An operator of a radio message service needs small relay satellites that take in a short message over one ground station, store it and send it down over another. Each is delivered on its own stand, which carries it for ground work and display, and pushes it away in orbit. The satellite has no engine and no attitude control. It tumbles, so it must gather power and be heard in any attitude.

The electronics and battery are ordinary ground types and need dry gas around them. Staff must be able to reach them without disturbing the solar cells, and to lift the satellite off its stand by crane. Nothing may transmit before release.

This is a middle-priced product, replaced rather than repaired in orbit. The maker is a sheet-metal and machine shop. It can pay for formers and drill jigs, but not for press dies or moulds.

| Target or limit | Value |
|---|---|
| Volume | 16 a year |
| Height on the stand | 2,050 mm at most |
| Width, along the sides of the base | 900 mm at most |
| Mass with stand | 90 kg at most |
| Supply | 27 V |
| Transmitter | 4 W at 137 MHz, a tenth of the time |
| Receiver | 150 MHz, always on |
| Shadow | 30 % of each orbit |
| Service without any sun | 24 h |
| Gas around the electronics | Nitrogen, 1.2 bar absolute |
| Temperature of the electronics | 0 to 40 °C |
| Launch load on everything aboard | 20 g, any direction |
| Speed of separation | 0.3 m/s or more, without electric power |
| Push on the loose stand, 1.2 m up | 200 N without tipping |
| Transport base, given | Four 20 mm holes on a 650 mm square |
| Launcher's release bolt, given | One, M8 |

**Design reasoning**

## What the brief asks in numbers

- **Power.** The bus takes 0.12 A and the fan 0.1 A. The transmitter takes 0.6 A for a tenth of the time. Together that is 0.28 A, or 7.6 W at 27 V.
- **Pressure.** In vacuum the full 1.2 bar, 0.12 MPa, acts on the container.
- **Weight.** I allow 61 kg (598 N) for the satellite and 17 kg for the stand.
- **Launch.** Battery cells of 10.34 kg press with 10.34 × 20 × 9.81 = 2,030 N at 20 g.

## A body that tumbles in sunlight

| Choice | Taken | Alternative, and why it loses |
|---|---|---|
| Solar cells | On a belt and two cones | Belt only: 1.12 A fully lit, a quarter of it as the mean of a tumble. After shadow and charging losses 0.28 × 0.7 × 0.8 = 0.16 A is left, against 0.28 A needed |
| Room for the electronics | Round sealed container, 1.9 mm wall | Box with 400 mm flat walls: 0.31 × 0.12 × 400² / t² needs 7.7 mm to stay at 100 MPa |
| Antennas | Rigid rods | Hinged rods save height that the limit does not ask for, and can fail to open |
| Release | Two spring pushers and a hooked fork | Three pushers need a hold-down in the middle, which would pull on the container's 3 mm dish |

The belt has 16 columns of cells and the cones 48 chains, each of about 40 V. Fully lit they would give 2.86 A. A quarter of that is 0.71 A, and I count on 0.68 A. Over an orbit 0.68 × 0.7 × 0.8 = 0.38 A is stored.

The battery has 22 nickel-cadmium cells of 12 Ah. Without sun it lasts 12 / 0.28 = 43 h.

## A container that opens under its shell

The container is a lid with the dish and all fittings, and a bell that lifts off it. Hoop stress in the wall is 0.12 × 196 / 1.9 = 12 MPa. Two 3 mm rubber rings lie in 2.3 mm grooves, squeezed 23 %, with a test port between them. The 18 M5 bolts carry 14.7 kN / 18 = 820 N each. They are driven from below, so the bell comes off with shell and cells on it. One bolt is out of step, so it fits one way only.

The rack stands on the lid: battery below, six electronic units in a ring above it, the fan on top. Four rubber buffers steady its upper end in the bell. The cells stand between two 12 mm laminate walls. Sideways at 20 g a wall bends as a beam 272 mm long and 120 mm high: 2,030 × 272 / 8 / 2,880 = 24 MPa.

Laminate standoffs and a blanket part the container from the shell's heat and cold. At 3 m/s through the 100 mm duct the gas takes 0.15 W, or 0.75 W at 20 % efficiency. The motor gives 2 W (0.0048 N m at 4,000 rpm). That flow warms by only 0.2 K from 7.6 W.

## Letting go without power

Three supports at 120° cannot rock. Two are pushers, and the third is a fork whose hooks hold a 10 mm axle under the satellite.

Each spring gives 105 N seated and 54 N after its 40 mm stroke. The weight on each pusher is 598 × 248 / 356.5 / 2 = 208 N, or 187 N if the satellite comes out a tenth light, so it stays down on the ground. A pin through each rod takes the spring's force while the container is open, and stays in until the release bolt holds the satellite down. The launch sheet must therefore put the drawing of the pins after the fitting of that bolt. Without the pins, a push toward the fork 1.2 m up would start to lift the satellite at (598 × 0.248 − 2 × 105 × 0.3565) / 0.485 = 151 N.

In orbit the two springs give 2 × 79.5 × 0.04 = 6.4 J. All of it as straight motion would mean 0.46 m/s. Some goes into the tumble, so I expect about 0.4 m/s.

The pushers swing the satellite about its axle. With its centre of mass about 0.35 m above the axle and 0.248 m inward, it sets off some 35° above level. The slots therefore open outward at 30°.

On the ground the 14 mm collars of two nuts lie in seats in the fork and cannot pass the 10.8 mm slots. Five turns back, each clears its cheek by at least 1.8 mm.

## A stand on a given square

The feet are fixed at 650 mm, and the ring under the supports is 486 mm across, so four legs lean in at 18.5°. A square with diagonals ties them together.

## Eight rods, two cages

The receiver uses the four outer rods and the transmitter the four inner ones, fed in 90° steps. Laminate insulators, blades and a hub hold the outer cage. The inner cage has a metal crown, kept 3 mm off the rods by laminate saddles.

## Pieces at sixteen a year

| Pieces | Material | Process, and what it asks |
|---|---|---|
| Stand tubes | Aluminium 6061-T6 | Sawn, jig-drilled, welded; one 45 × 3 mm section |
| Stand ring, lid and bell flanges | Aluminium 6061-T6 | Routed plate; seal faces finished after welding |
| Decks, top ring, gussets | Aluminium 6061-T6 | Laser-cut from one 4.76 mm plate |
| Cones, dish, dome, cover | Aluminium 5052-H32 | Spun on formers; round shapes only |
| Container wall, belt | Aluminium 5052-H32 | Laser-cut, rolled, butt-welded |
| Panel backings | Aluminium 5052-H32 | Laser-cut; rolled, or creased into flats |
| Yoke | Aluminium 6061-T6 | Milled in one piece, so both bores are reamed in line |
| Fork | Mild steel S235 | Laser-cut, welded in its inside corners |
| Pusher barrels, rods, heads | S235, C45, stainless 303 | Turned |
| Antenna rods | Aluminium 5052-H32 | Bent tube |
| Insulators, standoffs, blades, battery walls | Phenolic laminate | Turned or routed |

Bought: solar modules, battery cells, connectors, switches, filters, fan motor, seals and screws.

## Cables that come apart with the structure

No cable passes through the bell. Panel leads and antenna cables run between shell and container and unplug at the dish. Inside, the loom stays on the lid in open risers. The ten bus plugs are wired alike; the other multi-pole plugs on the units each have a key angle of their own. The coaxial plugs are all alike, so a check must catch a swap.

The safety switch and two separation switches are in series. While one is open, the main switch and the transmitter's relay are off.

## Building and opening it

1. Weld the stand; fit fork and pushers, and pin the pushers.
2. Fit out the lid, build battery and rack on it, plug in the loom.
3. Lower the bell, bolt, fill and leak-test.
4. Add the lower shell, then the upper shell with peeled shims that take up 2 mm.
5. Fit cover and antenna cages; lower the satellite into the hooks and run on the nuts.

The service sheet must put the venting ahead of the bolts. First let the nitrogen out through the fill valve and leave the valve open: at 0.2 bar above the outside air it pushes the bell up with 14.7 / 6 = 2.45 kN, enough to throw it off the last bolts. Then unplug the leads of shell and bell at the dish, draw the 18 bolts and lift the bell.

## Check against the brief

| Target | Verdict |
|---|---|
| 16 a year | Not shown: no dies or moulds, but the shop hours are still to be worked out |
| Height | Met: 1,849 mm of 2,050 |
| Width | Met: 806 mm of 900 over the antenna sockets; stand 713 mm |
| Mass | Met: about 78 kg of 90 |
| 27 V supply, 30 % shadow | To be tested: 0.38 A stored against 0.28 A used |
| 24 h without sun | Met: 43 h at rated capacity; 24 h take 56 % of it, which leaves room for cold and age |
| Transmitter, receiver, message store, any attitude | To be tested: pattern and matching; the boards' circuits are not in the model yet |
| 1.2 bar | To be proof- and leak-tested; 12 MPa in the wall |
| 0 to 40 °C | To be tested |
| 20 g | To be tested; battery walls at 24 MPa, but hooks, yoke and rack posts must be worked out first |
| 0.3 m/s | To be tested; about 0.4 expected |
| 200 N push | Met with both pusher pins in: 765 × 0.356 / 1.2 = 227 N |
| Transport base, release bolt | Base met: 20 mm bores on 650 mm. Bolt open: M8 through 13 mm of lid, but no seat for it on the stand |
| Access with cells in place | Met: the bell lifts off with its cells, its 356 mm ring passing the 350 mm decks |
| Crane lift | 299 N on each of two eyes with upright slings, which need a lifting beam; to be proof-lifted |
| No transmission before release | To be tested: three switches in series on the stand; on the crane, an armed satellite relies on the safety key alone, so the array and arming plugs must be drawn before the lift |
| Cost | Not costed; bought pieces and labour must be priced |

Weak spots that stay open:

- Hooks and one M8 bolt hold the whole satellite at launch. The bolt's thread has only 3 mm of lid outside it, and the stand ring needs a seat for the bolt on its upper face, as a leg stands right under that place. That hold must be settled with the launch team.
- Two pins, two nuts and a safety key depend on someone freeing them before flight. The launch sheet must list all five, the nuts too only after the release bolt is fitted. It must also list the refitting of the array and arming plugs after the last crane lift.
- Pushed toward the fork at 1.2 m with both pins in, the satellite itself begins to lift at about 300 N, close to the push that tips the loose stand over that corner. Both are above the 200 N asked.

design.py (build123d, millimetres) builds the pieces and their assembly, and ends with product, the parts list, where each made piece names the folder of its shop programs. Part 1 of 4:

FILE: design.py
"""Store-and-forward relay satellite on its separation stand."""

from functools import cache
from math import asin, atan2, cos, degrees, hypot, radians, sin, sqrt, tan

from build123d import *


# ---------------------------------------------------------------- sizes
PITCH = {3: 0.5, 4: 0.7, 5: 0.8, 6: 1, 8: 1.25, 10: 1, 12: 1, 16: 1.5, 24: 1.5, 30: 1.5}  # fine threads from M10 up
CLEAR = {3: 3.4, 4: 4.5, 5: 5.5, 6: 6.6, 8: 9, 10: 10.5}
CLINCH = {3: (4.2, 6.3, 1.5), 5: (6.4, 8.7, 2)}  # shank, body, height
QUARTERS, DIAGONALS = (0, 90, 180, 270), (45, 135, 225, 315)
LEAD_IN, PLAY, SLIP, WELD_PLAY = 0.5, 0.06, 0.03, 0.1

# Stand
TUBE, TUBE_WALL, TUBE_R, VENT = 45, 3, 4, 4
SIDE_Y, DIAGONAL_R, FOOT_R = 295, 426.5, 460
SIDE_VENT_STEP, LONG_VENT_STEP, HALF_VENT_STEP, HALF_VENT_R, LEG_VENT_STEP, LEG_VENT_FIRST = 108, 82.5, 50, 225, 104, 111
LUG_W, LUG_NECK, LUG_BLEND, BUSH_D, BUSH_BORE, BUSH_COLLAR, BUSH_COLLAR_H = 62, 52, 10, 26, 20, 32, 3
LEG_R, LEG_TILT = 387, 18.5
RING_Z, RING_T, RING_OUT, RING_IN = 562, 16, 243, 186
RING_TOP = RING_Z + RING_T
PLATE = 4.76
GUSSET_R, GUSSET_W, GUSSET_H, GUSSET_TOE = 215, 80, 50, 15
LABEL = (36, 220, 4)

# Pushers
PUSHER_AZ, PUSHER_R, STROKE = (15, 255), 217, 40
FLANGE_L, FLANGE_T, FLANGE_HOLES = 80, 10, 60
BARREL_D, BARREL_H, BARREL_BORE = 45, 100, 40
BARREL_FLOOR, BARREL_SPIGOT, BARREL_SPIGOT_L = 6, 30, 7  # welded from below, inside the flange
BARREL_Z = RING_TOP + FLANGE_T
HEAD_Z, HEAD_SHOULDER, HEAD_NECK, HEAD_H, TIP_D, TIP_R = 632, 65, 84, 103, 22, 4
HEAD_CUP, HEAD_CUP_D, STUD_M, STUD_L = 35, 35, 16, 18  # spring cup and rod stud
ROD_D, COLLAR_D, COLLAR_H = 20, 32, 8
HEAD_PLAY, ROD_PLAY = 0.1, 0.25  # the rod runs beside the barrel's weld
ROD_Z = RING_Z - STROKE - COLLAR_H
ROD_L = HEAD_Z + HEAD_CUP - ROD_Z
LOCK_D, LOCK_L, LOCK_HOLE, LOCK_Z, LOCK_OUT = 5, 32, 5.1, RING_Z - 3, 50  # on the ground a pin through the rod, under the ring, takes the spring's force
SPRING_WIRE, SPRING_D, SPRING_COILS, SPRING_FREE = 2.5, 33, 11, 155
SPRING_L = HEAD_Z + HEAD_CUP - BARREL_Z - BARREL_FLOOR

# Fork and yoke
FORK_AZ, FORK_IN, FORK_OUT, FORK_HALF, CHEEK_T, WEB_H = 135, 188, 235, 63.5, 9.53, 49
FORK_GAP = 2 * (FORK_HALF - CHEEK_T)
FORK_SCREW_R, FORK_SCREW_V = 200, 40
AXLE_R, AXLE_Z, AXLE_D, SLOT_W, SLOT_L, SLOT_TILT = 248, 715, 10, 10.8, 10, 30  # each cheek is a hook that opens outward, so far above level
AXLE_M, AXLE_STUD, AXLE_NUT = 6, 11, (14, 3, 9)  # collar nut to DIN 6331: collar, its height, whole height
NUT_SEAT_D, NUT_SEAT, NUT_FLOAT = 14.5, 2.5, 0.3  # on the ground the collars lie in seats wider than the slots, and lock the axle in its hooks
NUT_BACK = 5  # backed off so far, a collar clears its cheek wherever the yoke stands in its side play
TIP_OFF, FLIGHT = 15, 450  # the pushers swing the satellite about its axle; it then leaves the hooks and clears the stand
AXLE_HALF = FORK_HALF - NUT_SEAT + NUT_FLOAT
AXLE_SCREW_TILT, AXLE_SCREW_L = 45, 6  # a flush set screw in each arm
CHEEK_KNEE, CHEEK_NOSE, CHEEK_TOP, CHEEK_CREST = 667, 266, 730, 4
ARM_T, ROOT_L, ROOT_W, ROOT_T, ROOT_R, ROOT_SCREW_STEP, ROOT_SCREWS = 12, 82, 28, 12, 217, 20, 4
YOKE_HALF, YOKE_CORNER, ROOT_FILLET, ROOT_PIT, ROOT_PIT_V = ROOT_L / 2 + ARM_T, 10, 3, (3, 5), 29
ARM_TIP_R, ARM_TIP_Z, ARM_TIP_H, ARM_HEEL_Z, STOP_Z, STOP_DEPTH = 285, 670, 22, 706, 682, 9
STOP_AT = ARM_TIP_R - AXLE_R, STOP_Z - AXLE_Z
YOKE_LEAD_IN = 4  # leads the arms in between the cheeks from 5 mm aside

# Container lid
LID_Z, LID_T, LID_OUT = 747, 13, 215
LID_IN, SPIGOT_R, SPIGOT_H, SPIGOT_PLAY = 176, 182, 3, 0.2
JOINT_Z = LID_Z + LID_T
BOLT_R, BOLT_STEPS, KEY_BOLT_STEPS = 208.5, (18, 35, 52, 68, 85, 102), (18, 35, 52, 68, 82, 102)  # one bolt is out of step, so that the bell fits one way only
BOLT_AZ = [az + step for az in (*PUSHER_AZ, FORK_AZ) for step in (KEY_BOLT_STEPS if az == PUSHER_AZ[0] else BOLT_STEPS)]  # their tips stand in the gap under the shell
HOLD_AZ, HOLD_R, HOLD_M = FORK_AZ + 180, 208, 8  # on the rocket a release bolt holds this thread, opposite the hooks
BOLT_SINK_D, BOLT_SINK = 9.5, 5.5  # driven from below, so that the container opens with its shell on
SEAL_R, CORD, GROOVE_W, GROOVE_DEPTH = (187.5, 197.5), 3, 4, 2.3  # two face seals squeezed 23 %
PORT_AZ, PORT_D = 90, 2  # leak-test port between the seals
SEAT_L, SEAT_W, SEAT_SCREWS = 58, 28, 40
SEAT_T = LID_Z - HEAD_Z - HEAD_H
PLUNGER_D, PLUNGER_TRAVEL = 5, 3
DISH_Z, DISH_T, DISH_FLAT, DISH_RADIUS, DISH_SLOPE = 693, 3.04, 14, 336, 31
SMALL_M, SMALL_BOSS, SMALL_COLLAR, LARGE_M, LARGE_BOSS, LARGE_COLLAR = 12, 18, 28, 24, 32, 40
BOSS_COLLAR_H, BOSS_IN = 3, 8  # each boss is welded round its spigot, inside the loose dish, and faced when the lid is whole
PORT_TILT, LARGE_TILT, VALVE_TILT, VALVE_AZ = 27.5, 27, 26, 303
LARGE_AZ, SMALL_AZ = (287, 0, 180), (202, 214, 226, 241)
FEED_AZ = (48, 34)  # coaxial feedthroughs of receiver and transmitter
SWITCH_AZ, SWITCH_NOTCH = 72, 16  # the stop circuit's own port, and the way of its leads out of the bell flange
KEY_W, KEYWAY_W, KEY_R, INSERT_R, INSERT_L = 1.2, 1.4, 3.2, 4, 5  # inside the M12 connectors
CODES = dict(Unit=180, Battery=160, Charge=140, Ground=120, Monitor=100, Sensor=80, Fan=60, Switch=40)  # angle of the second key: a plug enters only a socket of its own kind
SOCKET_FLANGE, SMALL_BARREL, SMALL_PLUG_H, LARGE_BARREL, ELBOW_H, BOOT_L = 3, 7, 22, 12, 28, 28
LARGE_PLUG_D, ARRAY_PLUG_H, ARMING_PLUG_H, LARGE_CAP, VALVE_H = 42, 30, 38, (38, 20), 30
OUTLET_Z, OUTLET_TILT, ELBOW_TURNS = 16, 78, (120, 200)
SAFETY_AZ, SAFETY_V, SAFETY_T, SAFETY_TOP, SAFETY_BOTTOM, SAFETY_LIP = 15, -112, 1.9, 701, 668, 22
SAFETY_TOP_U, SAFETY_BOTTOM_U, SAFETY_WINDOW, SAFETY_SOCKET_U, TEST_AT = (45, 152), (54, 112), (96, 684, 16), 76, (142, 687)
KEY_X, KEY_STEM, KEY_OUT = -6, 8, 20
HANGER_U, HANGER_V, HANGER_D = (56, 128), -124, 12

# Container bell
BELL_FLANGE_T, BELL_FLANGE_OUT, EAR_R, EAR_AZ, EAR_SIZE = 8, 220, 223, [45 + 60 * k for k in range(6)], 12
WALL_Z = JOINT_Z + BELL_FLANGE_T
WALL_R, WALL_T, WALL_TOP, WALL_PLAY = 198, 1.9, 1390, 0.2
NECK_IN, NECK_H, NECK_PILOT = 193, 10, 4  # the weld neck pilots the wall; seal face and bore are finished after welding
WALL_FOOT = WALL_Z + NECK_H
HEAD_RING_IN, HEAD_RING_T, HEAD_RING_SPIGOT = 158, 16, 3
DOME_T, DOME_FLAT, DOME_RADIUS, DOME_SLOPE, DOME_H = 3.04, 10, 280, 32, 48
DOME_Z = WALL_TOP + HEAD_RING_T
BLANKET_T, BLANKET_Z = 4, (790, 1380)
THERMOMETER_AZ, THERMOMETER_ARC, THERMOMETER_T = 176, 4, 6
STANDOFF_D, STANDOFF_H, STANDOFF_NECK, STANDOFF_NECK_H = 22, 7, 8, 2.2
SHIM_T, TOP_FLOAT = 2, 2  # peeled shims and wide holes take up 2 mm each way between shell and container

# Shell
SKIN, BELT_R, BELT_Z, BELT_TOP, LAP, SPUN_R = 1.21, 398, 973, 1215, 15, 3
LAP_PLAY, LAP_LEAD, LAP_TAPER = 0.4, 6, 1.5  # the laps end in a taper that leads them into the belt
LAP_R = BELT_R - SKIN - LAP_PLAY
LOWER_Z, LOWER_R, LOWER_HOLE = WALL_Z + STANDOFF_H, 231, 206
UPPER_Z, UPPER_R, UPPER_HOLE = DOME_Z + SHIM_T + STANDOFF_H, 249, 235.5
LOWER_SLOPE = degrees(atan2(LAP_R - LOWER_R, BELT_Z - LOWER_Z))
UPPER_SLOPE = degrees(atan2(LAP_R - UPPER_R, UPPER_Z - BELT_TOP))
RIM_H, RIM_ARC, RIVET_D, RIVET_AZ = 8, 89.9, 2, [5 + 10 * k for k in range(36)]
RIVET_Z = BELT_Z + RIM_H / 2
BACKING, CELL_T, CELL_GAP = 0.91, 0.9, 1.5
BELT_PANEL_ARC, BELT_PANEL_H, BLOCK_ARC, BLOCK_H, HALF_BLOCK_H, BLOCK_Z = 66.6, 197, 16, 52, 25, 983
FACETS, FACET_ARC, FACET_MARGIN = 18, 4.15, 1
FACET_AZ = [(k - (FACETS - 1) / 2) * FACET_ARC for k in range(FACETS)]
UPPER_PANEL, UPPER_STRING, UPPER_STRING_W = (3.5, 195), (8, 186), 20  # from the belt, along the slope
LOWER_PANEL, LOWER_STRING, LOWER_STRING_W = (2, 206), (12, 196), 18.5
NARROW_W = 8.5
BEAD_D, BEAD_CORNER, BELT_BEAD_AZ, CONE_BEAD_AZ, BEAD_GAP = 4, 6, 34, 39.3, 3.5
EDGE_STRIP_AZ, EDGE_STRIP_ARC, EDGE_STRIP_H = 4, 2.8, 6  # on the belt's top edge, to each side of a tie plate
LEAD_HOLE, BELT_LEAD_Z, LEAD_AZ, BUSH_FLANGE, BOND = 4, 1172.5, FACET_AZ[FACETS // 2], 15, 0.05  # panel leads and their bonded bushes
TRUNK_AZ, TRUNK_R, TRUNK_D, TRUNK_HOLE = 296, 223.5, 6.5, 9
FEEDER_AZ = 58  # where the two antenna cables enter the shell
JUNCTION, JUNCTION_S, JUNCTION_AZ = (30, 40, 12), 150, (TRUNK_AZ, 3)

# Top
TOP_RING_IN, TOP_RING_OUT, TOP_AZ, TOP_BOLT_R, LIP_SCREW_R = 172, 256, [22.5 + 45 * k for k in range(8)], 183, 241.5
TOP_Z = UPPER_Z + PLATE
COVER_R, COVER_BRIM, COVER_SCREW_R, COVER_SHOULDER, COVER_SHOULDER_Z, COVER_TOP, COVER_FLAT = 240, 255, 249.5, 212, 1449, 1478, 50
COVER_AZ = [az + way * 20 for az in QUARTERS for way in (-1, 1)]
NOTCH_W, NOTCH_R = 48, 200
BLADE_T, BLADE_W, BLADE_ROOT, BLADE_NOSE, BLADE_NOTCH = 3, 118, 216, 17, 11.6
NOSE_D, NOSE_H, NOSE_TIP, NOSE_COLLAR_D, NOSE_COLLAR_H = 86, 94, 10, 96, 6
NOSE_CAP_H, NOSE_STEP = 14, 1
EYE_AZ, EYE_R, EYE_Z, EYE_D = (30, 210), 211, 1476, 24

# Antennas
AERIAL_D, AERIAL_WALL, OUTER_BEND, INNER_BEND = 10, 2.5, 65, 50
OUTER_R, OUTER_KNEE_Z, OUTER_LEAN, HUB_Z, OUTER_END = 379, 1385, 8, 1715, 12
INNER_R, INNER_KNEE_Z, INNER_LEAN, INNER_KINK_Z, INNER_END, CROWN_SLOPE = 226, 1478, 7, 1709, 61, 45
BRACKET_W, BRACKET_FRONT, BRACKET_TOP, BRACKET_BOTTOM = 56, 396, 1266, 1219
BRACKET_SCREW_S, BRACKET_SCREW_V, FEED_HOLE = 46, 18, 6
Y_T, Y_EAR_V, Y_EAR_Z, Y_EAR_R, Y_MID_Z, Y_STEM = 2, 20, 1258, 7, 1238, 18
TIE_T, TIE_W, TIE_H, TIE_SCREW_Z, TIE_SCREW_AZ = 1.52, 32, 12, 1208, 1.6
TIE_HOLE = 7  # in the belt, under the tie plate: its screws float 2 mm each way
OUTER_SOCKET = dict(stud=12, stud_l=15, foot=36, neck=36, h=13, flange=48)
INNER_SOCKET = dict(stud=10, stud_l=15, foot=22, neck=32, h=32, flange=42)
SOCKET_LIP, SHANK_D, SHANK_L, INSULATOR_LIP, INSULATOR_D, INSULATOR_H, AERIAL_SEAT = 5, 17, 9, 3, 26, 15, 5
WAVE_WASHER, WAVE_GAP = (8.4, 16, 0.5), 0.8  # DIN 137 M8 under each insulator presses the ferrule's flange on its bare seat
SOCKET_DEPTH = SHANK_L + WAVE_GAP + LEAD_IN
INSULATOR_SCREW_EDGE = 3
PIN_L, PIN_CUP, FERRULE_BORE = 14, 3, 2.6  # the feeder's core ends in a sprung pin in the rod's bore, its braid in a ferrule in the socket
PIN_STEM, PIN_BULGE, PIN_WALL, PIN_SLIT = 4.4, 5.3, 0.3, 0.8  # four leaves, each pressed in 0.15 by the rod's bore
ROD_SCREW_Z, ROD_SCREW_L = 6, 8  # a flush set screw holds each rod, so that the cages lift off
OUTER_CAP_Z, INNER_CAP_Z = BRACKET_TOP + OUTER_SOCKET["h"], TOP_Z + INNER_SOCKET["h"]
HUB_REACH, HUB_ARM, HUB_LUG, HUB_LUG_L, HUB_T, HUB_GAP, HUB_SCREW_V = 60, 17, 28, 11, 8, 0.4, 9.5
SLEEVE_L, SLEEVE_THIN, SLEEVE_THICK, SLEEVE_TAPER = 115, 12.5, 16, (33, 65)
CROWN_T, CROWN_OUT, CROWN_IN, CROWN_HOLE, CROWN_VENT, CROWN_VENT_STEP = 1.52, 81, 54, 50, 9, 15
SADDLE_W, SADDLE_L, SADDLE_WALL, SADDLE_EAR, SADDLE_SCREWS, SADDLE_R, SADDLE_CURVE = 30, 13, 2.5, 5, 21, 67, 102
SADDLE_LIFT = AERIAL_D / 2 + 3  # 3 mm of laminate part each rod from the crown
PAD_T, PAD_CURVE = 4, 80
TOP_BOX, TOP_BOX_R, TOP_BOX_SCREWS, TOP_BOX_HOLE = (36, 70, 19), 211, 56, 10  # phasing networks and upper junction, under the cover
NETWORK_AZ, TOP_JUNCTION_AZ = (90, 0), 270
STRAP_AZ, STRAP_R, STRAP_W, STRAP_T = TOP_AZ[2::4], 215, 10, 0.8  # bond the shell to the container

# Equipment frame, battery, units and fan: all inside the container
DECK_R, POST_R, POST_AZ, POST_D, POST_H, POST_M, POST_STUD = 175, 162, (60, 120, 240, 300), 20, 167, 10, 20
LOWER_DECK_Z = JOINT_Z + SPIGOT_H
DECK_TOP = LOWER_DECK_Z + PLATE
UPPER_DECK_Z = DECK_TOP + POST_H
UNIT_Z = UPPER_DECK_Z + PLATE
RISER_R, RISER_D, RISER_SLOT, DECK_WINDOW = 162, 22, 10, 180  # the loom is laid into the risers from the rim
CELL, CELLS_IN_ROW, POLE_Y, POLE_D, POLE_H, POLE_STEP = (24, 60, 125), 11, 18, 5, 9, 2
SPONGE_T, SPONGE_SET, END_SLIDE = 6, 4, 3  # sponge pads, free and squeezed; one end plate slides each way until the tie rods are tight
PACK_HALF = CELL[0] * CELLS_IN_ROW / 2 + SPONGE_SET
FLOOR_T, SIDE_T, SIDE_H, SIDE_PLAY, SIDE_CORNER = 1, 12, 120, 0.2, 3.2  # a laminate floor and two laminate walls box the cells in, and part them from deck and tie rods
TENON_H, TENON_Z, FOOT_TENON_L, FOOT_TENON_X = 32, 65, 40, 70  # each wall passes through both end plates and stands in the deck
CELL_Z, END_H = DECK_TOP + FLOOR_T, FLOOR_T + CELL[2] + SPONGE_SET
END_T, END_W, END_FOOT_Y, TIE_ROD_Z, TIE_ROD_L = 12.7, 165, 45, (20, 110), 315
SIDE_WALL_Y = CELL[1] + SIDE_PLAY + SIDE_T / 2
TIE_ROD_Y = SIDE_WALL_Y + SIDE_T / 2 + 3.5
PROBE, PROBE_T, PROBE_POLE = (10, 5, 4), 0.5, 30  # the charge regulator's thermometer lies under the nut of that pole, in the middle of a row
LINK_W, LINK_T, BAR_W, BAR_T, LUG_L, LUG_D, LUG_H = 11, 0.91, 16, 19.05, 13, 5, 10
CASE, CASE_END, CASE_WALL, CASE_FLOOR, CASE_CORNER, CASE_R, CASE_LID_T, BOARD_Z = (300, 112, 50), 8, 3, 3, 8.5, 112, 1.9, 12
SHELF_X, MODULE, MODULE_X, MODULE_SCREWS, MODULE_FLANGE = 93, (10, 30, 5.4), 98.5, 26.6, 1.6  # the transmitter's power module, outline H46S, sheds its heat into the shelf
MODULE_LEAD, MODULE_LEADS = (6, 0.45, 0.45), (8.9, 1.3, -3.8, -8.9)  # input, gate, drain, output
TAG_D, TAG_L, TAG_W, TAG_T = 6, 11, 3, 0.3  # a solder tag under each of its screws joins its flange to the board's ground
UNITS = ("Power", "Command", "Store", "Telemetry", "Receiver", "Transmitter")
UNIT_AZ = dict(zip(UNITS, (210, 150, 330, 270, 90, 30)))
BOARD, BOARD_R, BOARD_X, BOARD_SCREWS, BOARD_LEDGE, HEADER_X = (230, 104, 1.6), 4, -22, (109, 92), 84, 96
LID_SCREWS, MOUNT_Y, MOUNT_Z, SOCKET_STEP, SOCKET_Z = (291, 100), 35, 6, 35, 33
FAN_DECK_Z, FAN_DECK_R = UNIT_Z + CASE[0], 131
FAN_DECK_TOP = FAN_DECK_Z + PLATE
STEADY_R, STEADY_ARM_W, BUFFER, BUFFER_T, BUFFER_SQUEEZE = 178, 20, (16, 20, 14), 6, 1.2  # four buffers on the fan deck stay the rack in a ring in the bell
STEADY_AZ = (54, 126, 234, 306)  # beside the posts, so that a straight driver reaches the rack's screws
STEADY_ARM_R = STEADY_R + BUFFER_SQUEEZE - BUFFER_T
DUCT_BORE, DUCT_WALL, DUCT_H, DUCT_FLANGE, DUCT_FLANGE_T, DUCT_SCREW_R, SPOKE_W = 100, 2, 45, 126, 4, 57.5, 6
MOTOR_D, MOTOR_L, MOTOR_SCREWS, SHAFT_D, SHAFT_L, SHAFT_FLAT, PILOT_D, PILOT_H = 25, 45, 17, 4, 26, 0.5, 7, 2.5
FAN_HUB, FAN_HUB_H, FAN_SPIGOT, FAN_SCREW_R, FAN_SCREW_AZ, FAN_LIFT, SET_SCREW_Z = 22, 14, 8, 7.5, (60, 180, 300), 6, 4
FAN_T, FAN_BLADES, FAN_PITCH, FAN_DISC, FAN_SPOKE, FAN_SPAN, FAN_CHORD, FAN_LEAD = 0.91, 5, 30, 26, 8, (17, 42), 20, (-45, -78)
FILTER, FILTER_X, FILTER_SCREWS, FILTER_PORT_Y = (44, 96, 80), 90, 70, 30


# ---------------------------------------------------------------- places
def at(az, r, z, v=0):
    """A place at an azimuth, x pointing outward; v is sideways."""
    return Rot(0, 0, az) * Pos(r, v, z)


def up(z):
    return Pos(0, 0, z)


OUTWARD, INWARD, FLIP = Rot(0, 90, 0), Rot(0, -90, 0), Rot(180, 0, 0)
UPRIGHT, ACROSS = Rot(90, 0, 0), Rot(0, 0, 90) * Rot(90, 0, 0)
BASE = (Align.CENTER, Align.CENTER, Align.MIN)


def cone_point(upper, s, lift=0):
    """Radius and height of a cone's skin, s along the slope from the belt."""
    a, way = (radians(UPPER_SLOPE), 1) if upper else (radians(LOWER_SLOPE), -1)
    return LAP_R - s * sin(a) + lift * cos(a), (BELT_TOP if upper else BELT_Z) + way * (s * cos(a) + lift * sin(a))


def on_cone(upper, az, s, lift=0, v=0):
    return at(az, *cone_point(upper, s, lift), v) * Rot(0, 90 - UPPER_SLOPE if upper else 90 + LOWER_SLOPE, 0)


def on_dish(az, tilt, out=0):
    """A place on the dish where its normal is tilted so far from straight down; z points out."""
    a = radians(tilt)
    sag = DISH_RADIUS - sqrt(DISH_RADIUS**2 - (SMALL_BOSS / 2) ** 2)
    return at(az, DISH_FLAT + DISH_RADIUS * sin(a), DISH_Z + DISH_RADIUS * (1 - cos(a))) * Rot(0, 180 - tilt, 0) * Pos(0, 0, out - sag)


def on_crown(az, lift=0, v=0):
    """A place on the crown's band, in the crown's own frame."""
    return at(az, SADDLE_R, CROWN_IN - SADDLE_R, v) * Rot(0, CROWN_SLOPE, 0) * Pos(0, 0, lift)


def on_unit(name):
    """A unit's frame: x up, z outward."""
    return at(UNIT_AZ[name], CASE_R, UNIT_Z + CASE[0] / 2) * OUTWARD * Rot(0, 0, 180)


def grid(dx, dy, nx=2, ny=2, x=0):
    return [(x + dx * (i - (nx - 1) / 2), dy * (j - (ny - 1) / 2)) for i in range(nx) for j in range(ny)]


def polar(r, azimuths):
    return [(r * cos(radians(a)), r * sin(radians(a))) for a in azimuths]


INNER_KINK_R = INNER_R - (INNER_KINK_Z - INNER_KNEE_Z) * tan(radians(INNER_LEAN))
CROWN_Z = INNER_KINK_Z + INNER_KINK_R - SADDLE_LIFT / cos(radians(CROWN_SLOPE)) - CROWN_IN
BLADE_TIP = OUTER_R - (COVER_SHOULDER_Z - OUTER_KNEE_Z) * tan(radians(OUTER_LEAN))
BOARD_HOLES = grid(*BOARD_SCREWS, 3, 2)
LID_HOLES = grid(*LID_SCREWS)
DUCT_AZ = (90, 210, 330)


# ---------------------------------------------------------------- features
def section(*points):
    """A half section (radius, height) about Z."""
    with BuildSketch(Plane.XZ) as sketch:
        Polygon(*points, align=None)
    return sketch.sketch


def wall(line, thickness, side):
    """The section of a spun sheet, on one side of its outer line."""
    with BuildSketch(Plane.XZ) as sketch:
        add(Face(line.offset_2d(thickness, side=side, closed=True)))
    return sketch.sketch


def spun_line(points, radii):
    with BuildLine() as line:
        FilletPolyline(*points, radius=radii)
    return line.wire()


def cap_line(start, flat, radius, slope, height, thickness, way):
    """A dished end. It stands on its inner corner, so that its square edge and the flange form the groove of a butt weld."""
    corner, rim = flat + radius * tan(radians(slope / 2)), height - thickness * cos(radians(slope))
    return spun_line([(start, 0), (corner, 0), (corner + rim / tan(radians(slope)), way * rim)], radius)


@cache
def blind_thread(m, depth):
    """A blind tapped hole below z = 0, drilled three pitches deeper."""
    core, drilled = (m - PITCH[m]) / 2, depth + 3 * PITCH[m]
    with BuildPart() as hole:
        revolve(section((0, 0), (m / 2, 0), (m / 2, -depth), (core, -depth), (core, -drilled), (0, -drilled - 0.6 * core)), Axis.Z)
    return hole.part


def tapped(places, m, depth):
    hole = blind_thread(m, depth)
    with Locations(*places):
        add(hole, mode=Mode.SUBTRACT)


def drilled(places, d, depth):
    with Locations(*places):
        Hole(d / 2, depth)


def countersunk(places, m, depth):
    with Locations(*places):
        CounterSinkHole(CLEAR[m] / 2, 1.12 * m, depth, counter_sink_angle=90)


def cut_holes(points, d):
    with Locations(*points):
        Circle(d / 2, mode=Mode.SUBTRACT)


def concave(sketch, r):
    """The corners of an outline that lie on a circle about the axis."""
    return sketch.vertices().filter_by(lambda v: abs(hypot(v.X, v.Y) - r) < 0.01 and abs(v.Y) > 0.01)


def tube_section(plane):
    with BuildSketch(plane) as sketch:
        RectangleRounded(TUBE, TUBE, TUBE_R)
        RectangleRounded(TUBE - 2 * TUBE_WALL, TUBE - 2 * TUBE_WALL, TUBE_R - TUBE_WALL, mode=Mode.SUBTRACT)
    return sketch.sketch


def arc_band(r, thickness, height, arc):
    """A strip curved about Z, centred on +X."""
    with BuildPart() as band:
        with BuildSketch(Plane.XZ.rotated((0, 0, -arc / 2))):
            with Locations((r, 0)):
                Rectangle(thickness, height, align=Align.MIN)
        revolve(axis=Axis.Z, revolution_arc=arc)
    return band.part


# ---------------------------------------------------------------- stand
SIDE_HALF = SIDE_Y - TUBE / sqrt(2)
LEG_L = (RING_Z - TUBE) / cos(radians(LEG_TILT))


def make_base_side():
    with BuildPart() as side:
        extrude(tube_section(Plane.YZ), SIDE_Y, both=True)
        for way in (-1, 1):
            split(bisect_by=Plane((way * SIDE_HALF, 0, 0), z_dir=(way, 1, 0)), keep=Keep.BOTTOM)
        drilled([(x, 0, TUBE / 2) for x, _ in grid(SIDE_VENT_STEP, 0, 4, 1)], VENT, 2 * TUBE_WALL)
    return side.part


def make_long_diagonal():
    with BuildPart() as diagonal:
        extrude(tube_section(Plane.YZ), DIAGONAL_R, both=True)
        drilled([(x, 0, TUBE / 2) for x, _ in grid(LONG_VENT_STEP, 0, 9, 1)], VENT, 2 * TUBE_WALL)
    return diagonal.part


def make_half_diagonal():
    with BuildPart() as diagonal:
        extrude(tube_section(Plane.YZ.offset(TUBE / 2)), DIAGONAL_R - TUBE / 2)
        drilled([(x, 0, TUBE / 2) for x, _ in grid(HALF_VENT_STEP, 0, 5, 1, HALF_VENT_R)], VENT, 2 * TUBE_WALL)
    return diagonal.part


def make_leg():
    level = (sin(radians(LEG_TILT)), 0, cos(radians(LEG_TILT)))
    with BuildPart() as leg:
        extrude(tube_section(Plane.XY.offset(-TUBE)), LEG_L + 2 * TUBE)
        split(bisect_by=Plane((0, 0, 0), z_dir=level), keep=Keep.TOP)
        split(bisect_by=Plane((0, 0, LEG_L), z_dir=level), keep=Keep.BOTTOM)
        drilled([Pos(0, 0, LEG_VENT_FIRST + k * LEG_VENT_STEP) * UPRIGHT for k in range(4)], VENT, TUBE)
    return leg.part


def make_foot_lug():
    with BuildPart() as lug:
        with BuildSketch() as outline:
            Circle(LUG_W / 2)
            Rectangle(FOOT_R - DIAGONAL_R, LUG_NECK, align=(Align.MAX, Align.CENTER))
            fillet(concave(outline, LUG_W / 2), LUG_BLEND)
            cut_holes([(0, 0)], BUSH_D)
        extrude(amount=TUBE)
        chamfer(lug.faces().sort_by(Axis.Z)[-1].inner_wires().edges(), LEAD_IN)
        drilled([Pos(0, -LUG_W / 2, TUBE / 2) * UPRIGHT], 6, LUG_W / 2)
    return lug.part


def make_foot_bush():
    r, bore, length = (BUSH_D - PLAY) / 2, BUSH_BORE / 2, TUBE - 1
    with BuildPart() as bush:
        revolve(section((bore, -length), (r - LEAD_IN, -length), (r, LEAD_IN - length), (r, 0), (BUSH_COLLAR / 2, 0), (BUSH_COLLAR / 2, BUSH_COLLAR_H), (bore, BUSH_COLLAR_H)), Axis.Z)
    return bush.part


PUSHER_SCREWS = [at(az, PUSHER_R, 0, way * FLANGE_HOLES / 2) for az in PUSHER_AZ for way in (-1, 1)]
FORK_SCREWS = [at(FORK_AZ, FORK_SCREW_R, 0, way * FORK_SCREW_V) for way in (-1, 1)]


def make_stand_ring():
    with BuildPart() as ring:
        with BuildSketch():
            Circle(RING_OUT)
            cut_holes([(0, 0)], 2 * RING_IN)
            cut_holes(polar(PUSHER_R, PUSHER_AZ), ROD_D + 1)
            cut_holes(PUSHER_SCREWS + FORK_SCREWS, CLEAR[6])
        extrude(amount=RING_T)
    return ring.part


def make_gusset():
    with BuildPart() as gusset:
        with BuildSketch():
            Polygon((0, 0), (0, -GUSSET_H), (GUSSET_TOE, -GUSSET_H), (GUSSET_W, -PLATE), (GUSSET_W, 0), align=None)
        extrude(amount=PLATE / 2, both=True)
    return gusset.part


def make_label_plate():
    with BuildPart() as plate:
        with BuildSketch():
            RectangleRounded(*LABEL[:2], 2)
        extrude(amount=LABEL[2])
    return plate.part


# ---------------------------------------------------------------- pushers, fork and yoke
def make_pusher_flange():
    with BuildPart() as flange:
        with BuildSketch():
            RectangleRounded(BARREL_D, FLANGE_L, 8)
            cut_holes([(0, 0)], BARREL_SPIGOT)
        extrude(amount=FLANGE_T)
        chamfer(flange.edges().filter_by(GeomType.CIRCLE).group_by(Axis.Z)[-1].sort_by(SortBy.RADIUS)[-1], LEAD_IN)
        countersunk([(0, y, FLANGE_T) for _, y in grid(0, FLANGE_HOLES, 1, 2)], 6, FLANGE_T)
    return flange.part


def make_pusher_barrel():
    """The satellite's weight holds the head down on a step in the bore."""
    spigot, foot, bore, seat = (BARREL_SPIGOT - WELD_PLAY) / 2, -BARREL_SPIGOT_L, BARREL_BORE / 2, HEAD_Z - BARREL_Z
    with BuildPart() as barrel:
        revolve(section((ROD_D / 2, foot), (spigot - LEAD_IN, foot), (spigot, foot + LEAD_IN), (spigot, 0), (BARREL_D / 2, 0), (BARREL_D / 2, BARREL_H),
                        (bore + LEAD_IN, BARREL_H), (bore, BARREL_H - LEAD_IN), (bore, seat), (HEAD_CUP_D / 2, seat), (HEAD_CUP_D / 2, BARREL_FLOOR), (ROD_D / 2, BARREL_FLOOR)), Axis.Z)
    return barrel.part


def make_pusher_head():
    r = (BARREL_BORE - HEAD_PLAY) / 2
    with BuildPart() as head:
        revolve(section((HEAD_CUP_D / 2, 0), (r - LEAD_IN, 0), (r, LEAD_IN), (r, HEAD_SHOULDER), (TIP_D / 2, HEAD_NECK), (TIP_D / 2, HEAD_H), (0, HEAD_H), (0, HEAD_CUP), (HEAD_CUP_D / 2, HEAD_CUP)), Axis.Z)
        fillet(head.edges().filter_by(GeomType.CIRCLE).sort_by(Axis.Z)[-1], TIP_R)
        tapped([Pos(0, 0, HEAD_CUP) * FLIP], STUD_M, STUD_L + 3)
    return head.part


def stud(m, length, shoulder=0, way=1):
    """The outline of a threaded stud from its shoulder to its tip, with relief and chamfer."""
    pitch = PITCH[m]
    root, relief = m / 2 - 0.7 * pitch, 2 * pitch
    return [(r, shoulder + way * z) for r, z in ((root, 0), (root, relief), (m / 2, relief), (m / 2, length - 0.7 * pitch), (root, length))]


def make_pusher_rod():
    r, edge = (ROD_D - ROD_PLAY) / 2, COLLAR_D / 2
    with BuildPart() as rod:
        revolve(section((0, 0), (edge - 1, 0), (edge, 1), (edge, COLLAR_H - 1), (edge - 1, COLLAR_H), (r, COLLAR_H), (r, ROD_L - LEAD_IN), (r - LEAD_IN, ROD_L),
                        *stud(STUD_M, STUD_L, ROD_L), (0, ROD_L + STUD_L)), Axis.Z)
        drilled([up(LOCK_Z - ROD_Z) * OUTWARD], LOCK_HOLE, ROD_D)
    return rod.part


def make_pusher_spring():
    with BuildPart() as spring:
        Cylinder(SPRING_D / 2, SPRING_L, align=BASE)
        Hole(SPRING_D / 2 - SPRING_WIRE)
    return spring.part


SLOT = Pos(0, (SLOT_W - AXLE_D) / 2) * Rot(0, 0, SLOT_TILT)  # about the axle; x is the way out of the hook


def make_fork_cheek():
    """Drawn about the axle, x outward and y up. It has a seat for the nut in both faces, and so serves either side."""
    foot, knee, top = RING_TOP - AXLE_Z, CHEEK_KNEE - AXLE_Z, CHEEK_TOP - AXLE_Z
    back, front, nose = FORK_IN - AXLE_R, FORK_OUT - AXLE_R, CHEEK_NOSE - AXLE_R
    lip, horn = [tuple((SLOT * Pos(SLOT_L, way * SLOT_W / 2)).position)[:2] for way in (-1, 1)]
    with BuildPart() as cheek:
        with BuildSketch():
            Polygon((back, foot), (front, foot), (front, knee), (nose, -8), lip, horn, (CHEEK_CREST, top), (-CHEEK_CREST, top), (back, knee + 7), align=None)
            with Locations(SLOT):
                SlotCenterPoint((SLOT_L, 0), (0, 0), SLOT_W, mode=Mode.SUBTRACT)
        extrude(amount=CHEEK_T / 2, both=True)
        drilled([(0, 0, way * CHEEK_T / 2) for way in (-1, 1)], NUT_SEAT_D, NUT_SEAT)
    return cheek.part


def make_fork_web():
    with BuildPart() as web:
        Box(FORK_GAP, WEB_H, CHEEK_T, align=(Align.CENTER, Align.MIN, Align.MAX))
    return web.part


def make_fork_foot():
    with BuildPart() as foot:
        Box(FORK_OUT - CHEEK_T - FORK_IN, FORK_GAP, CHEEK_T, align=(Align.MIN, Align.CENTER, Align.MIN))
        countersunk([(FORK_SCREW_R - FORK_IN, way * FORK_SCREW_V, CHEEK_T) for way in (-1, 1)], 6, CHEEK_T)
    return foot.part


AXLE_SCREW = Rot(0, 0, AXLE_SCREW_TILT) * OUTWARD * Pos(0, 0, (AXLE_D - SLIP) / 2 + AXLE_SCREW_L)
ARM_V, ROOT_BACK, ROOT_FRONT, ROOT_TOP = YOKE_HALF - ARM_T / 2, ROOT_R - ROOT_W / 2 - AXLE_R, ROOT_R + ROOT_W / 2 - AXLE_R, LID_Z - AXLE_Z
ARM_KNEE, ARM_TOE = (ROOT_FRONT + 4, ARM_HEEL_Z - AXLE_Z), (ARM_TIP_R - 10 - AXLE_R, ARM_TIP_Z - AXLE_Z)


def yoke_profile():
    tip, low = ARM_TIP_R - AXLE_R, ARM_TOE[1]
    with BuildSketch() as profile:
        Polygon((ROOT_BACK, ROOT_TOP), (ROOT_BACK, ARM_KNEE[1]), ARM_KNEE, ARM_TOE, (tip, low), (tip, low + ARM_TIP_H), (ROOT_FRONT + 2, ROOT_TOP), align=None)
        fillet(profile.vertices().sort_by_distance(ARM_KNEE)[0], YOKE_CORNER)
    return profile.sketch


def leading(edges):
    """The edges of the yoke's profile that enter the fork first: back, heel and lower edge."""
    return edges.filter_by(lambda e: e.center().X + e.center().Y < 0 and e.center().X < ARM_TOE[0])


def make_yoke():
    """Root and both arms in one piece, drawn about the axle, x outward and y up; the two bores are reamed in line."""
    with BuildPart() as yoke:
        extrude(yoke_profile(), YOKE_HALF, both=True)
        chamfer(leading(yoke.edges().filter_by(lambda e: abs(e.center().Z) > YOKE_HALF - 0.01)), YOKE_LEAD_IN)
        with BuildSketch(Plane.YZ):
            with Locations((ROOT_TOP - ROOT_T, 0)):
                RectangleRounded(2 * ROOT_L, ROOT_L, ROOT_FILLET, align=(Align.MAX, Align.CENTER))
        extrude(amount=ROOT_L, both=True, mode=Mode.SUBTRACT)
        with BuildSketch(Plane.XZ):
            with Locations((ROOT_FRONT, 0)):
                RectangleRounded(2 * ROOT_L, ROOT_L, YOKE_CORNER, align=(Align.MIN, Align.CENTER))
        extrude(amount=ROOT_L, both=True, mode=Mode.SUBTRACT)
        drilled([(0, 0, 0)], AXLE_D, YOKE_HALF)
        drilled([Pos(ROOT_R - AXLE_R, ROOT_TOP, v) * UPRIGHT for _, v in grid(0, ROOT_SCREW_STEP, 1, ROOT_SCREWS)], CLEAR[6], ROOT_T)
        drilled([Pos(ROOT_FRONT, ROOT_TOP - ROOT_T / 2, way * ROOT_PIT_V) * OUTWARD for way in (-1, 1)], *ROOT_PIT)
        tapped([Pos(*STOP_AT, way * ARM_V) * OUTWARD for way in (-1, 1)], 5, STOP_DEPTH)
        drilled([up(way * ARM_V) * AXLE_SCREW for way in (-1, 1)], 4, AXLE_D)
    return yoke.part


def make_yoke_axle():
    r = (AXLE_D - SLIP) / 2
    end = [(r, AXLE_HALF - LEAD_IN), (r - LEAD_IN, AXLE_HALF), *stud(AXLE_M, AXLE_STUD, AXLE_HALF), (0, AXLE_HALF + AXLE_STUD)]
    with BuildPart() as axle:
        revolve(section(*[(x, -z) for x, z in end[::-1]], *end), Axis.Z)
    return axle.part


def make_seat_pad():
    with BuildPart() as pad:
        with BuildSketch():
            RectangleRounded(SEAT_W, SEAT_L, 5)
            cut_holes([(0, 0)], PLUNGER_D + 0.5)
            cut_holes(grid(0, SEAT_SCREWS, 1, 2), CLEAR[4])
        extrude(amount=SEAT_T)
    return pad.part


# ---------------------------------------------------------------- container
SEAT_HOLES = [at(az, PUSHER_R, 0, way * SEAT_SCREWS / 2) for az in PUSHER_AZ for way in (-1, 1)]
ROOT_HOLES = [at(FORK_AZ, ROOT_R, 0, v) for _, v in grid(0, ROOT_SCREW_STEP, 1, ROOT_SCREWS)]
PORT_R = sum(SEAL_R) / 2


def make_lid_flange():
    with BuildPart() as flange:
        with BuildSketch() as rim:
            Circle(LID_OUT)
            for az, width in ((PUSHER_AZ[0], SEAT_L), (PUSHER_AZ[1], SEAT_L), (FORK_AZ, 2 * YOKE_HALF)):
                with Locations(at(az, PUSHER_R - SEAT_W / 2, 0)):
                    RectangleRounded(2 * SEAT_W, width, 5)
            fillet(concave(rim, LID_OUT), 6)
            cut_holes(polar(EAR_R, EAR_AZ), 2 * EAR_SIZE)
        extrude(amount=LID_T)
        Cylinder(SPIGOT_R - SPIGOT_PLAY, LID_T + SPIGOT_H, align=BASE)
        chamfer(flange.edges().sort_by(Axis.Z)[-1], LEAD_IN)
        with BuildSketch() as bore:
            Circle(LID_IN)
            with Locations(*[at(az, LID_IN, 0) for az in POST_AZ]):
                SlotCenterToCenter(2 * (LID_IN - POST_R), POST_D + 4, mode=Mode.SUBTRACT)
            fillet(concave(bore, LID_IN), 6)
        extrude(amount=LID_T + SPIGOT_H, mode=Mode.SUBTRACT)
        for r in SEAL_R:
            with BuildSketch(Plane.XY.offset(LID_T)):
                Circle(r + GROOVE_W / 2)
                cut_holes([(0, 0)], 2 * r - GROOVE_W)
            extrude(amount=-GROOVE_DEPTH, mode=Mode.SUBTRACT)
        drilled(polar(BOLT_R, BOLT_AZ), CLEAR[5], 2 * LID_T)
        drilled(polar(BOLT_R, BOLT_AZ), BOLT_SINK_D, BOLT_SINK)
        drilled(polar(POST_R, POST_AZ), POST_M, 2 * LID_T)
        drilled(ROOT_HOLES, 6, 2 * LID_T)
        drilled(polar(HOLD_R, [HOLD_AZ]), HOLD_M, 2 * LID_T)
        drilled(SEAT_HOLES, 4, 2 * LID_T)
        drilled(polar(PUSHER_R, PUSHER_AZ), SMALL_M, 2 * LID_T)
        drilled([at(PORT_AZ, PORT_R, LID_T)], PORT_D, LID_T / 2 + 1)
        tapped([at(PORT_AZ, LID_OUT, LID_T / 2 - 1) * OUTWARD], 4, 8)
        drilled([at(PORT_AZ, LID_OUT, LID_T / 2 - 1) * OUTWARD], 4 - PITCH[4], LID_OUT - PORT_R + 2)
    return flange.part


def dish_line():
    return cap_line(SMALL_BOSS / 2 + 0.05, DISH_FLAT, DISH_RADIUS, DISH_SLOPE, LID_Z - DISH_Z, DISH_T, 1)


SMALL_PORTS = [on_dish(az, PORT_TILT) for az in SMALL_AZ]
LARGE_PORTS = [on_dish(az, LARGE_TILT, -0.22) for az in LARGE_AZ]
VALVE_PORT, SENSOR_PORT = on_dish(VALVE_AZ, VALVE_TILT), Pos(0, 0, DISH_Z) * FLIP
FEED_PORTS, SWITCH_PORT = [on_dish(az, PORT_TILT) for az in FEED_AZ], on_dish(SWITCH_AZ, PORT_TILT)


def make_base_dish():
    with BuildPart() as dish:
        revolve(wall(dish_line(), DISH_T, Side.LEFT), Axis.Z)
        drilled([Pos(0, 0, -DISH_Z) * p for p in SMALL_PORTS + FEED_PORTS + [VALVE_PORT, SWITCH_PORT]], SMALL_BOSS + 0.5, 2 * DISH_T)
        drilled([Pos(0, 0, -DISH_Z) * p for p in LARGE_PORTS], LARGE_BOSS + 0.5, 2 * DISH_T)
    return dish.part


def boss(m, d, collar):
    with BuildPart() as piece:
        revolve(section((m / 2, -BOSS_IN), (d / 2 - LEAD_IN, -BOSS_IN), (d / 2, LEAD_IN - BOSS_IN), (d / 2, 0), (collar / 2, 0), (collar / 2, BOSS_COLLAR_H), (m / 2, BOSS_COLLAR_H)), Axis.Z)
    return piece.part


def make_small_boss():
    return boss(SMALL_M, SMALL_BOSS, SMALL_COLLAR)


def make_large_boss():
    return boss(LARGE_M, LARGE_BOSS, LARGE_COLLAR)

def hanger_size(u):
    """Length and end slope of the hanger at u."""
    a = asin((hypot(u, HANGER_V) - DISH_FLAT) / DISH_RADIUS)
    return DISH_Z + DISH_RADIUS * (1 - cos(a)) - SAFETY_TOP, degrees(a)


def hanger(u):
    length, slope = hanger_size(u)
    with BuildPart() as piece:
        Cylinder(HANGER_D / 2, 2 * length, align=BASE)
        split(bisect_by=Plane((0, 0, length), z_dir=(-sin(radians(slope)), 0, cos(radians(slope)))), keep=Keep.BOTTOM)
        tapped([FLIP], 4, 7)
    return piece.part


def make_short_hanger():
    return hanger(HANGER_U[0])


def make_long_hanger():
    return hanger(HANGER_U[1])


def safety_web():
    """The flat of the safety bracket between its bends: x along it, y up from the lower flange."""
    top, low = SAFETY_TOP - SAFETY_BOTTOM - 2 * SAFETY_T, 2 * SAFETY_T
    (a, b), (c, d) = SAFETY_TOP_U, SAFETY_BOTTOM_U
    with BuildSketch() as web:
        Polygon((c, low), (d, low), (b, low + 7), (b, top), (a, top), (a - 14, top - 6), align=None)
        cut_holes([(SAFETY_WINDOW[0], SAFETY_WINDOW[1] - SAFETY_BOTTOM)], SAFETY_WINDOW[2])
        cut_holes([(TEST_AT[0], TEST_AT[1] - SAFETY_BOTTOM)], 8.2)
    return web.sketch


def make_safety_bracket():
    t, height = SAFETY_T, SAFETY_TOP - SAFETY_BOTTOM
    lower = spun_line([(2 * t + 0.5, t), (0, t), (0, t - SAFETY_LIP)], 2 * t)
    upper = spun_line([(height - 2 * t - 0.5, 0), (height, 0), (height, SAFETY_LIP)], 2 * t)
    with BuildPart() as bracket:
        extrude(safety_web(), t, dir=(0, 0, 1))
        for line, (start, end) in ((upper, SAFETY_TOP_U), (lower, SAFETY_BOTTOM_U)):
            with BuildSketch(Plane.YZ.offset(start)):
                add(Face(line.offset_2d(t, side=Side.LEFT, closed=True)))
            extrude(amount=end - start, dir=(1, 0, 0))
        drilled([Pos(u, height, t + SAFETY_V - HANGER_V) * UPRIGHT for u in HANGER_U], CLEAR[4], 2 * t)
        drilled([Pos(SAFETY_SOCKET_U, 0, t - SAFETY_LIP / 2 - 2) * UPRIGHT], 8.2, 2 * t)
    return bracket.part


def make_bell_flange():
    with BuildPart() as flange:
        with BuildSketch() as outline:
            Circle(BELL_FLANGE_OUT)
            with Locations(*polar(EAR_R, EAR_AZ)):
                Circle(EAR_SIZE)
            fillet(concave(outline, BELL_FLANGE_OUT), 6)
            cut_holes(polar(PUSHER_R, PUSHER_AZ), SWITCH_NOTCH)  # open outward, so that the bell lifts past the switch leads
            cut_holes([(0, 0)], 2 * SPIGOT_R)
            cut_holes(polar(BOLT_R, BOLT_AZ), 5)
            cut_holes(polar(EAR_R, EAR_AZ), STANDOFF_NECK + 0.2)
        extrude(amount=BELL_FLANGE_T)
        pilot, seam = WALL_R - WALL_T - WALL_PLAY, BELL_FLANGE_T + NECK_H
        revolve(section((NECK_IN, BELL_FLANGE_T), (WALL_R, BELL_FLANGE_T), (WALL_R, seam), (pilot, seam), (pilot, seam + NECK_PILOT - LEAD_IN),
                        (pilot - LEAD_IN, seam + NECK_PILOT), (NECK_IN, seam + NECK_PILOT)), Axis.Z)
    return flange.part


def make_container_wall():
    with BuildPart() as tube:
        Cylinder(WALL_R, WALL_TOP - WALL_FOOT, align=BASE)
        Hole(WALL_R - WALL_T)
    return tube.part


def make_steady_ring():
    with BuildPart() as ring:
        Cylinder(WALL_R - WALL_T - WALL_PLAY, PLATE, align=BASE)
        Hole(STEADY_R)
    return ring.part


def make_head_ring():
    spigot = WALL_R - WALL_T - WALL_PLAY
    with BuildPart() as ring:
        revolve(section((HEAD_RING_IN, -HEAD_RING_SPIGOT), (spigot, -HEAD_RING_SPIGOT), (spigot, 0), (WALL_R, 0), (WALL_R, HEAD_RING_T), (HEAD_RING_IN, HEAD_RING_T)), Axis.Z)
        tapped([at(az, TOP_BOLT_R, HEAD_RING_T) for az in TOP_AZ], 5, 12.5)
    return ring.part


def dome_line():
    return cap_line(0, DOME_FLAT, DOME_RADIUS, DOME_SLOPE, DOME_H, DOME_T, -1)


def make_head_dome():
    with BuildPart() as dome:
        revolve(wall(dome_line(), DOME_T, Side.RIGHT), Axis.Z)
    return dome.part


def make_standoff():
    neck = STANDOFF_NECK / 2
    with BuildPart() as standoff:
        revolve(section((CLEAR[5] / 2, -STANDOFF_NECK_H), (neck, -STANDOFF_NECK_H), (neck, 0), (STANDOFF_D / 2, 0), (STANDOFF_D / 2, STANDOFF_H), (CLEAR[5] / 2, STANDOFF_H)), Axis.Z)
    return standoff.part


# ---------------------------------------------------------------- shell and solar panels
TIE_AZ = [az + way * TIE_SCREW_AZ for az in QUARTERS for way in (-1, 1)]
UPPER_LEAD_S, LOWER_LEAD_S = (UPPER_PANEL[1] + UPPER_STRING[1]) / 2, (LOWER_PANEL[1] + LOWER_STRING[1]) / 2
BRACKET_SCREWS = [on_cone(True, az, BRACKET_SCREW_S, 0, way * BRACKET_SCREW_V) for az in QUARTERS for way in (-1, 1)]
FEED_S = (LAP_R - OUTER_R) / sin(radians(UPPER_SLOPE))


def lower_cone_line():
    return spun_line([(LOWER_HOLE, 0), (LOWER_R, 0), (LAP_R, BELT_Z - LOWER_Z), (LAP_R, BELT_Z + LAP - LOWER_Z), (LAP_R - LAP_TAPER, BELT_Z + LAP + LAP_LEAD - LOWER_Z)], SPUN_R + SKIN)


def upper_cone_line():
    return spun_line([(UPPER_HOLE, 0), (UPPER_R, 0), (LAP_R, BELT_TOP - UPPER_Z), (LAP_R, BELT_TOP - LAP - UPPER_Z), (LAP_R - LAP_TAPER, BELT_TOP - LAP - LAP_LEAD - UPPER_Z)], SPUN_R + SKIN)


def make_lower_cone():
    own = Pos(0, 0, -LOWER_Z)
    with BuildPart() as cone:
        revolve(wall(lower_cone_line(), SKIN, Side.LEFT), Axis.Z)
        drilled(polar(EAR_R, EAR_AZ), CLINCH[5][0], 2 * SKIN)
        drilled(polar(TRUNK_R, [TRUNK_AZ, FEEDER_AZ]), TRUNK_HOLE, 2 * SKIN)
        drilled([own * at(az, LAP_R, RIVET_Z) * OUTWARD for az in RIVET_AZ], RIVET_D + 0.1, 2 * SKIN)
        drilled([own * on_cone(False, az + LEAD_AZ, LOWER_LEAD_S) for az in DIAGONALS], LEAD_HOLE, 2 * SKIN)
    return cone.part


def make_upper_cone():
    own = Pos(0, 0, -UPPER_Z)
    with BuildPart() as cone:
        revolve(wall(upper_cone_line(), SKIN, Side.RIGHT), Axis.Z)
        drilled(polar(LIP_SCREW_R, TOP_AZ), CLINCH[3][0], 2 * SKIN)
        drilled([own * at(az, LAP_R, TIE_SCREW_Z) * OUTWARD for az in TIE_AZ], CLINCH[3][0], 2 * SKIN)
        drilled([own * p for p in BRACKET_SCREWS], CLEAR[4], 3 * SKIN)
        drilled([own * on_cone(True, az, FEED_S) for az in QUARTERS], 2 * FEED_HOLE, 2 * SKIN)
        drilled([own * on_cone(True, az + LEAD_AZ, UPPER_LEAD_S) for az in DIAGONALS], LEAD_HOLE, 2 * SKIN)
    return cone.part


def make_belt():
    with BuildPart() as belt:
        Cylinder(BELT_R, BELT_TOP - BELT_Z, align=BASE)
        Hole(BELT_R - SKIN)
        drilled([at(az, BELT_R, RIVET_Z - BELT_Z) * OUTWARD for az in RIVET_AZ], RIVET_D + 0.1, 2 * SKIN)
        drilled([at(az, BELT_R, TIE_SCREW_Z - BELT_Z) * OUTWARD for az in TIE_AZ], TIE_HOLE, 2 * SKIN)
        drilled([at(az, BELT_R, BELT_LEAD_Z - BELT_Z) * OUTWARD for az in QUARTERS], LEAD_HOLE, 2 * SKIN)
    return belt.part


def make_rim_strip():
    with BuildPart() as strip:
        add(arc_band(BELT_R, SKIN, RIM_H, RIM_ARC))
        drilled([at(az - 45, BELT_R, RIM_H / 2) * OUTWARD for az in RIVET_AZ if az < 90], RIVET_D + 0.1, 2 * SKIN)
    return strip.part


def make_edge_strip():
    return arc_band(BELT_R, SKIN, EDGE_STRIP_H, EDGE_STRIP_ARC)


def make_belt_backing():
    with BuildPart() as backing:
        add(arc_band(BELT_R, BACKING, BELT_PANEL_H, BELT_PANEL_ARC))
        drilled([Pos(BELT_R, 0, BELT_LEAD_Z - BELT_Z - RIM_H) * OUTWARD], LEAD_HOLE, 2 * BACKING)
    return backing.part


def cone_backing(upper, span, lead):
    """One flat for each cell string, bent up on the brake; z = 0 is the belt's edge."""
    own = Pos(0, 0, -(BELT_TOP if upper else BELT_Z))
    corners = [cone_point(upper, s, lift) for s, lift in ((span[0], 0), (span[1], 0), (span[1], BACKING), (span[0], BACKING))]

    def flat(before, after):
        with BuildPart() as piece:
            extrude(section(*corners).moved(own), 30, both=True)
            split(bisect_by=Plane.XZ.rotated((0, 0, after)), keep=Keep.TOP)
            split(bisect_by=Plane.XZ.rotated((0, 0, -before)), keep=Keep.BOTTOM)
        return piece.part

    half = FACET_ARC / 2
    flats = [flat(half + FACET_MARGIN, half), *[flat(half, half)] * (FACETS - 2), flat(half, half + FACET_MARGIN)]
    with BuildPart() as backing:
        add([piece.moved(Rot(0, 0, az)) for piece, az in zip(flats, FACET_AZ)])
        drilled([own * on_cone(upper, LEAD_AZ, lead)], LEAD_HOLE, 2 * BACKING)
    return backing.part


def make_upper_backing():
    return cone_backing(True, UPPER_PANEL, UPPER_LEAD_S)


def make_lower_backing():
    return cone_backing(False, LOWER_PANEL, LOWER_LEAD_S)


def bead_path(start, runs, end=None):
    """A wire's way over the skin. runs: level arcs (radius, z, from, to azimuth); straights and round corners link them, and lead from start and on to end (radius, z)."""
    point = lambda r, z, az: Vector(*polar(r, [az])[0], z)
    lead = BEAD_CORNER + 2 * BEAD_D
    with BuildLine() as path:
        corners = []
        for k, (r, z, a, b) in enumerate(runs):
            step = degrees(atan2(lead, r))
            first, last = k > 0 or start, k < len(runs) - 1 or end
            arc = ThreePointArc(point(r, z, a + step * bool(first)), point(r, z, (a + b) / 2), point(r, z, b - step * bool(last)))
            if first:
                before = corners or [point(*start, a)]
                FilletPolyline(*before, arc @ 0 - (arc % 0) * lead, arc @ 0, radius=BEAD_CORNER)
            corners = [arc @ 1, arc @ 1 + (arc % 1) * lead]
        if end:
            FilletPolyline(*corners, point(*end, b), radius=BEAD_CORNER)
    return path.wire().moved(Pos(0, 0, -runs[0][1]))


BEAD_LIFT = BEAD_D / 2
BEAD_R, BEAD_LOW, BEAD_HIGH = BELT_R + BEAD_LIFT, BELT_Z + RIM_H + BEAD_LIFT + 0.2, BELT_Z + RIM_H + BELT_PANEL_H + BEAD_GAP
LOWER_BEAD, UPPER_BEAD = cone_point(False, LOWER_PANEL[1] + BEAD_GAP, BEAD_LIFT), cone_point(True, UPPER_PANEL[1] + BEAD_GAP, BEAD_LIFT)
RIM_BEAD = cone_point(True, 1.4, BEAD_LIFT)


def belt_bead_path():
    return bead_path((BEAD_R, BEAD_LOW - 1), [(BEAD_R, BEAD_HIGH, -BELT_BEAD_AZ, BELT_BEAD_AZ), (BEAD_R, BEAD_LOW, BELT_BEAD_AZ, 89.6 - BELT_BEAD_AZ)])


def lower_bead_path():
    edge = cone_point(False, 5, BEAD_LIFT)
    return bead_path(edge, [(*LOWER_BEAD, -CONE_BEAD_AZ, CONE_BEAD_AZ), (*edge, CONE_BEAD_AZ, 89.6 - CONE_BEAD_AZ)])


def rim_bead_path():
    top = cone_point(True, 240, BEAD_LIFT)
    return bead_path(top, [(*RIM_BEAD, -CONE_BEAD_AZ, CONE_BEAD_AZ)], top)


def top_bead_path():
    return bead_path(None, [(*UPPER_BEAD, 0.9 - CONE_BEAD_AZ, CONE_BEAD_AZ - 0.9)])


def swept(path, d, thickness=0):
    with BuildPart() as piece:
        with BuildSketch(Plane(path @ 0, z_dir=path % 0)):
            Circle(d / 2)
            if thickness:
                Circle(d / 2 - thickness, mode=Mode.SUBTRACT)
        sweep(path=path)
    return piece.part


def make_belt_bead():
    return swept(belt_bead_path(), BEAD_D)


def make_lower_bead():
    return swept(lower_bead_path(), BEAD_D)


def make_rim_bead():
    return swept(rim_bead_path(), BEAD_D)


def make_top_bead():
    return swept(top_bead_path(), BEAD_D)


def make_cell_block(height):
    """Five shingled rows of silicon cells side by side, under cover glass."""
    r = BELT_R + BACKING
    with BuildPart() as block:
        add(arc_band(r, CELL_T, height, BLOCK_ARC - degrees(CELL_GAP / r)))
        with Locations(*[at(BLOCK_ARC * k / 5, r + CELL_T, 0) for k in (-1.5, -0.5, 0.5, 1.5)]):
            Box(CELL_T, 0.6, height, align=BASE, mode=Mode.SUBTRACT)
    return block.part


def make_cell_string(span, width):
    """Three shingled groups of silicon cells end to end, under cover glass."""
    length = span[1] - span[0]
    with BuildPart() as string:
        Box(length, width, CELL_T, align=BASE)
        with Locations(*[(way * length / 6, 0, CELL_T) for way in (-1, 1)]):
            Box(1, width, CELL_T, mode=Mode.SUBTRACT)
    return string.part


# ---------------------------------------------------------------- top ring, cover and antennas
TOP_BOXES = [at(az, TOP_BOX_R, TOP_Z) for az in (*NETWORK_AZ, TOP_JUNCTION_AZ)]
TOP_BOX_FEET = [at(az, TOP_BOX_R, 0, y) for az in (*NETWORK_AZ, TOP_JUNCTION_AZ) for _, y in grid(0, TOP_BOX_SCREWS, 1, 2)]
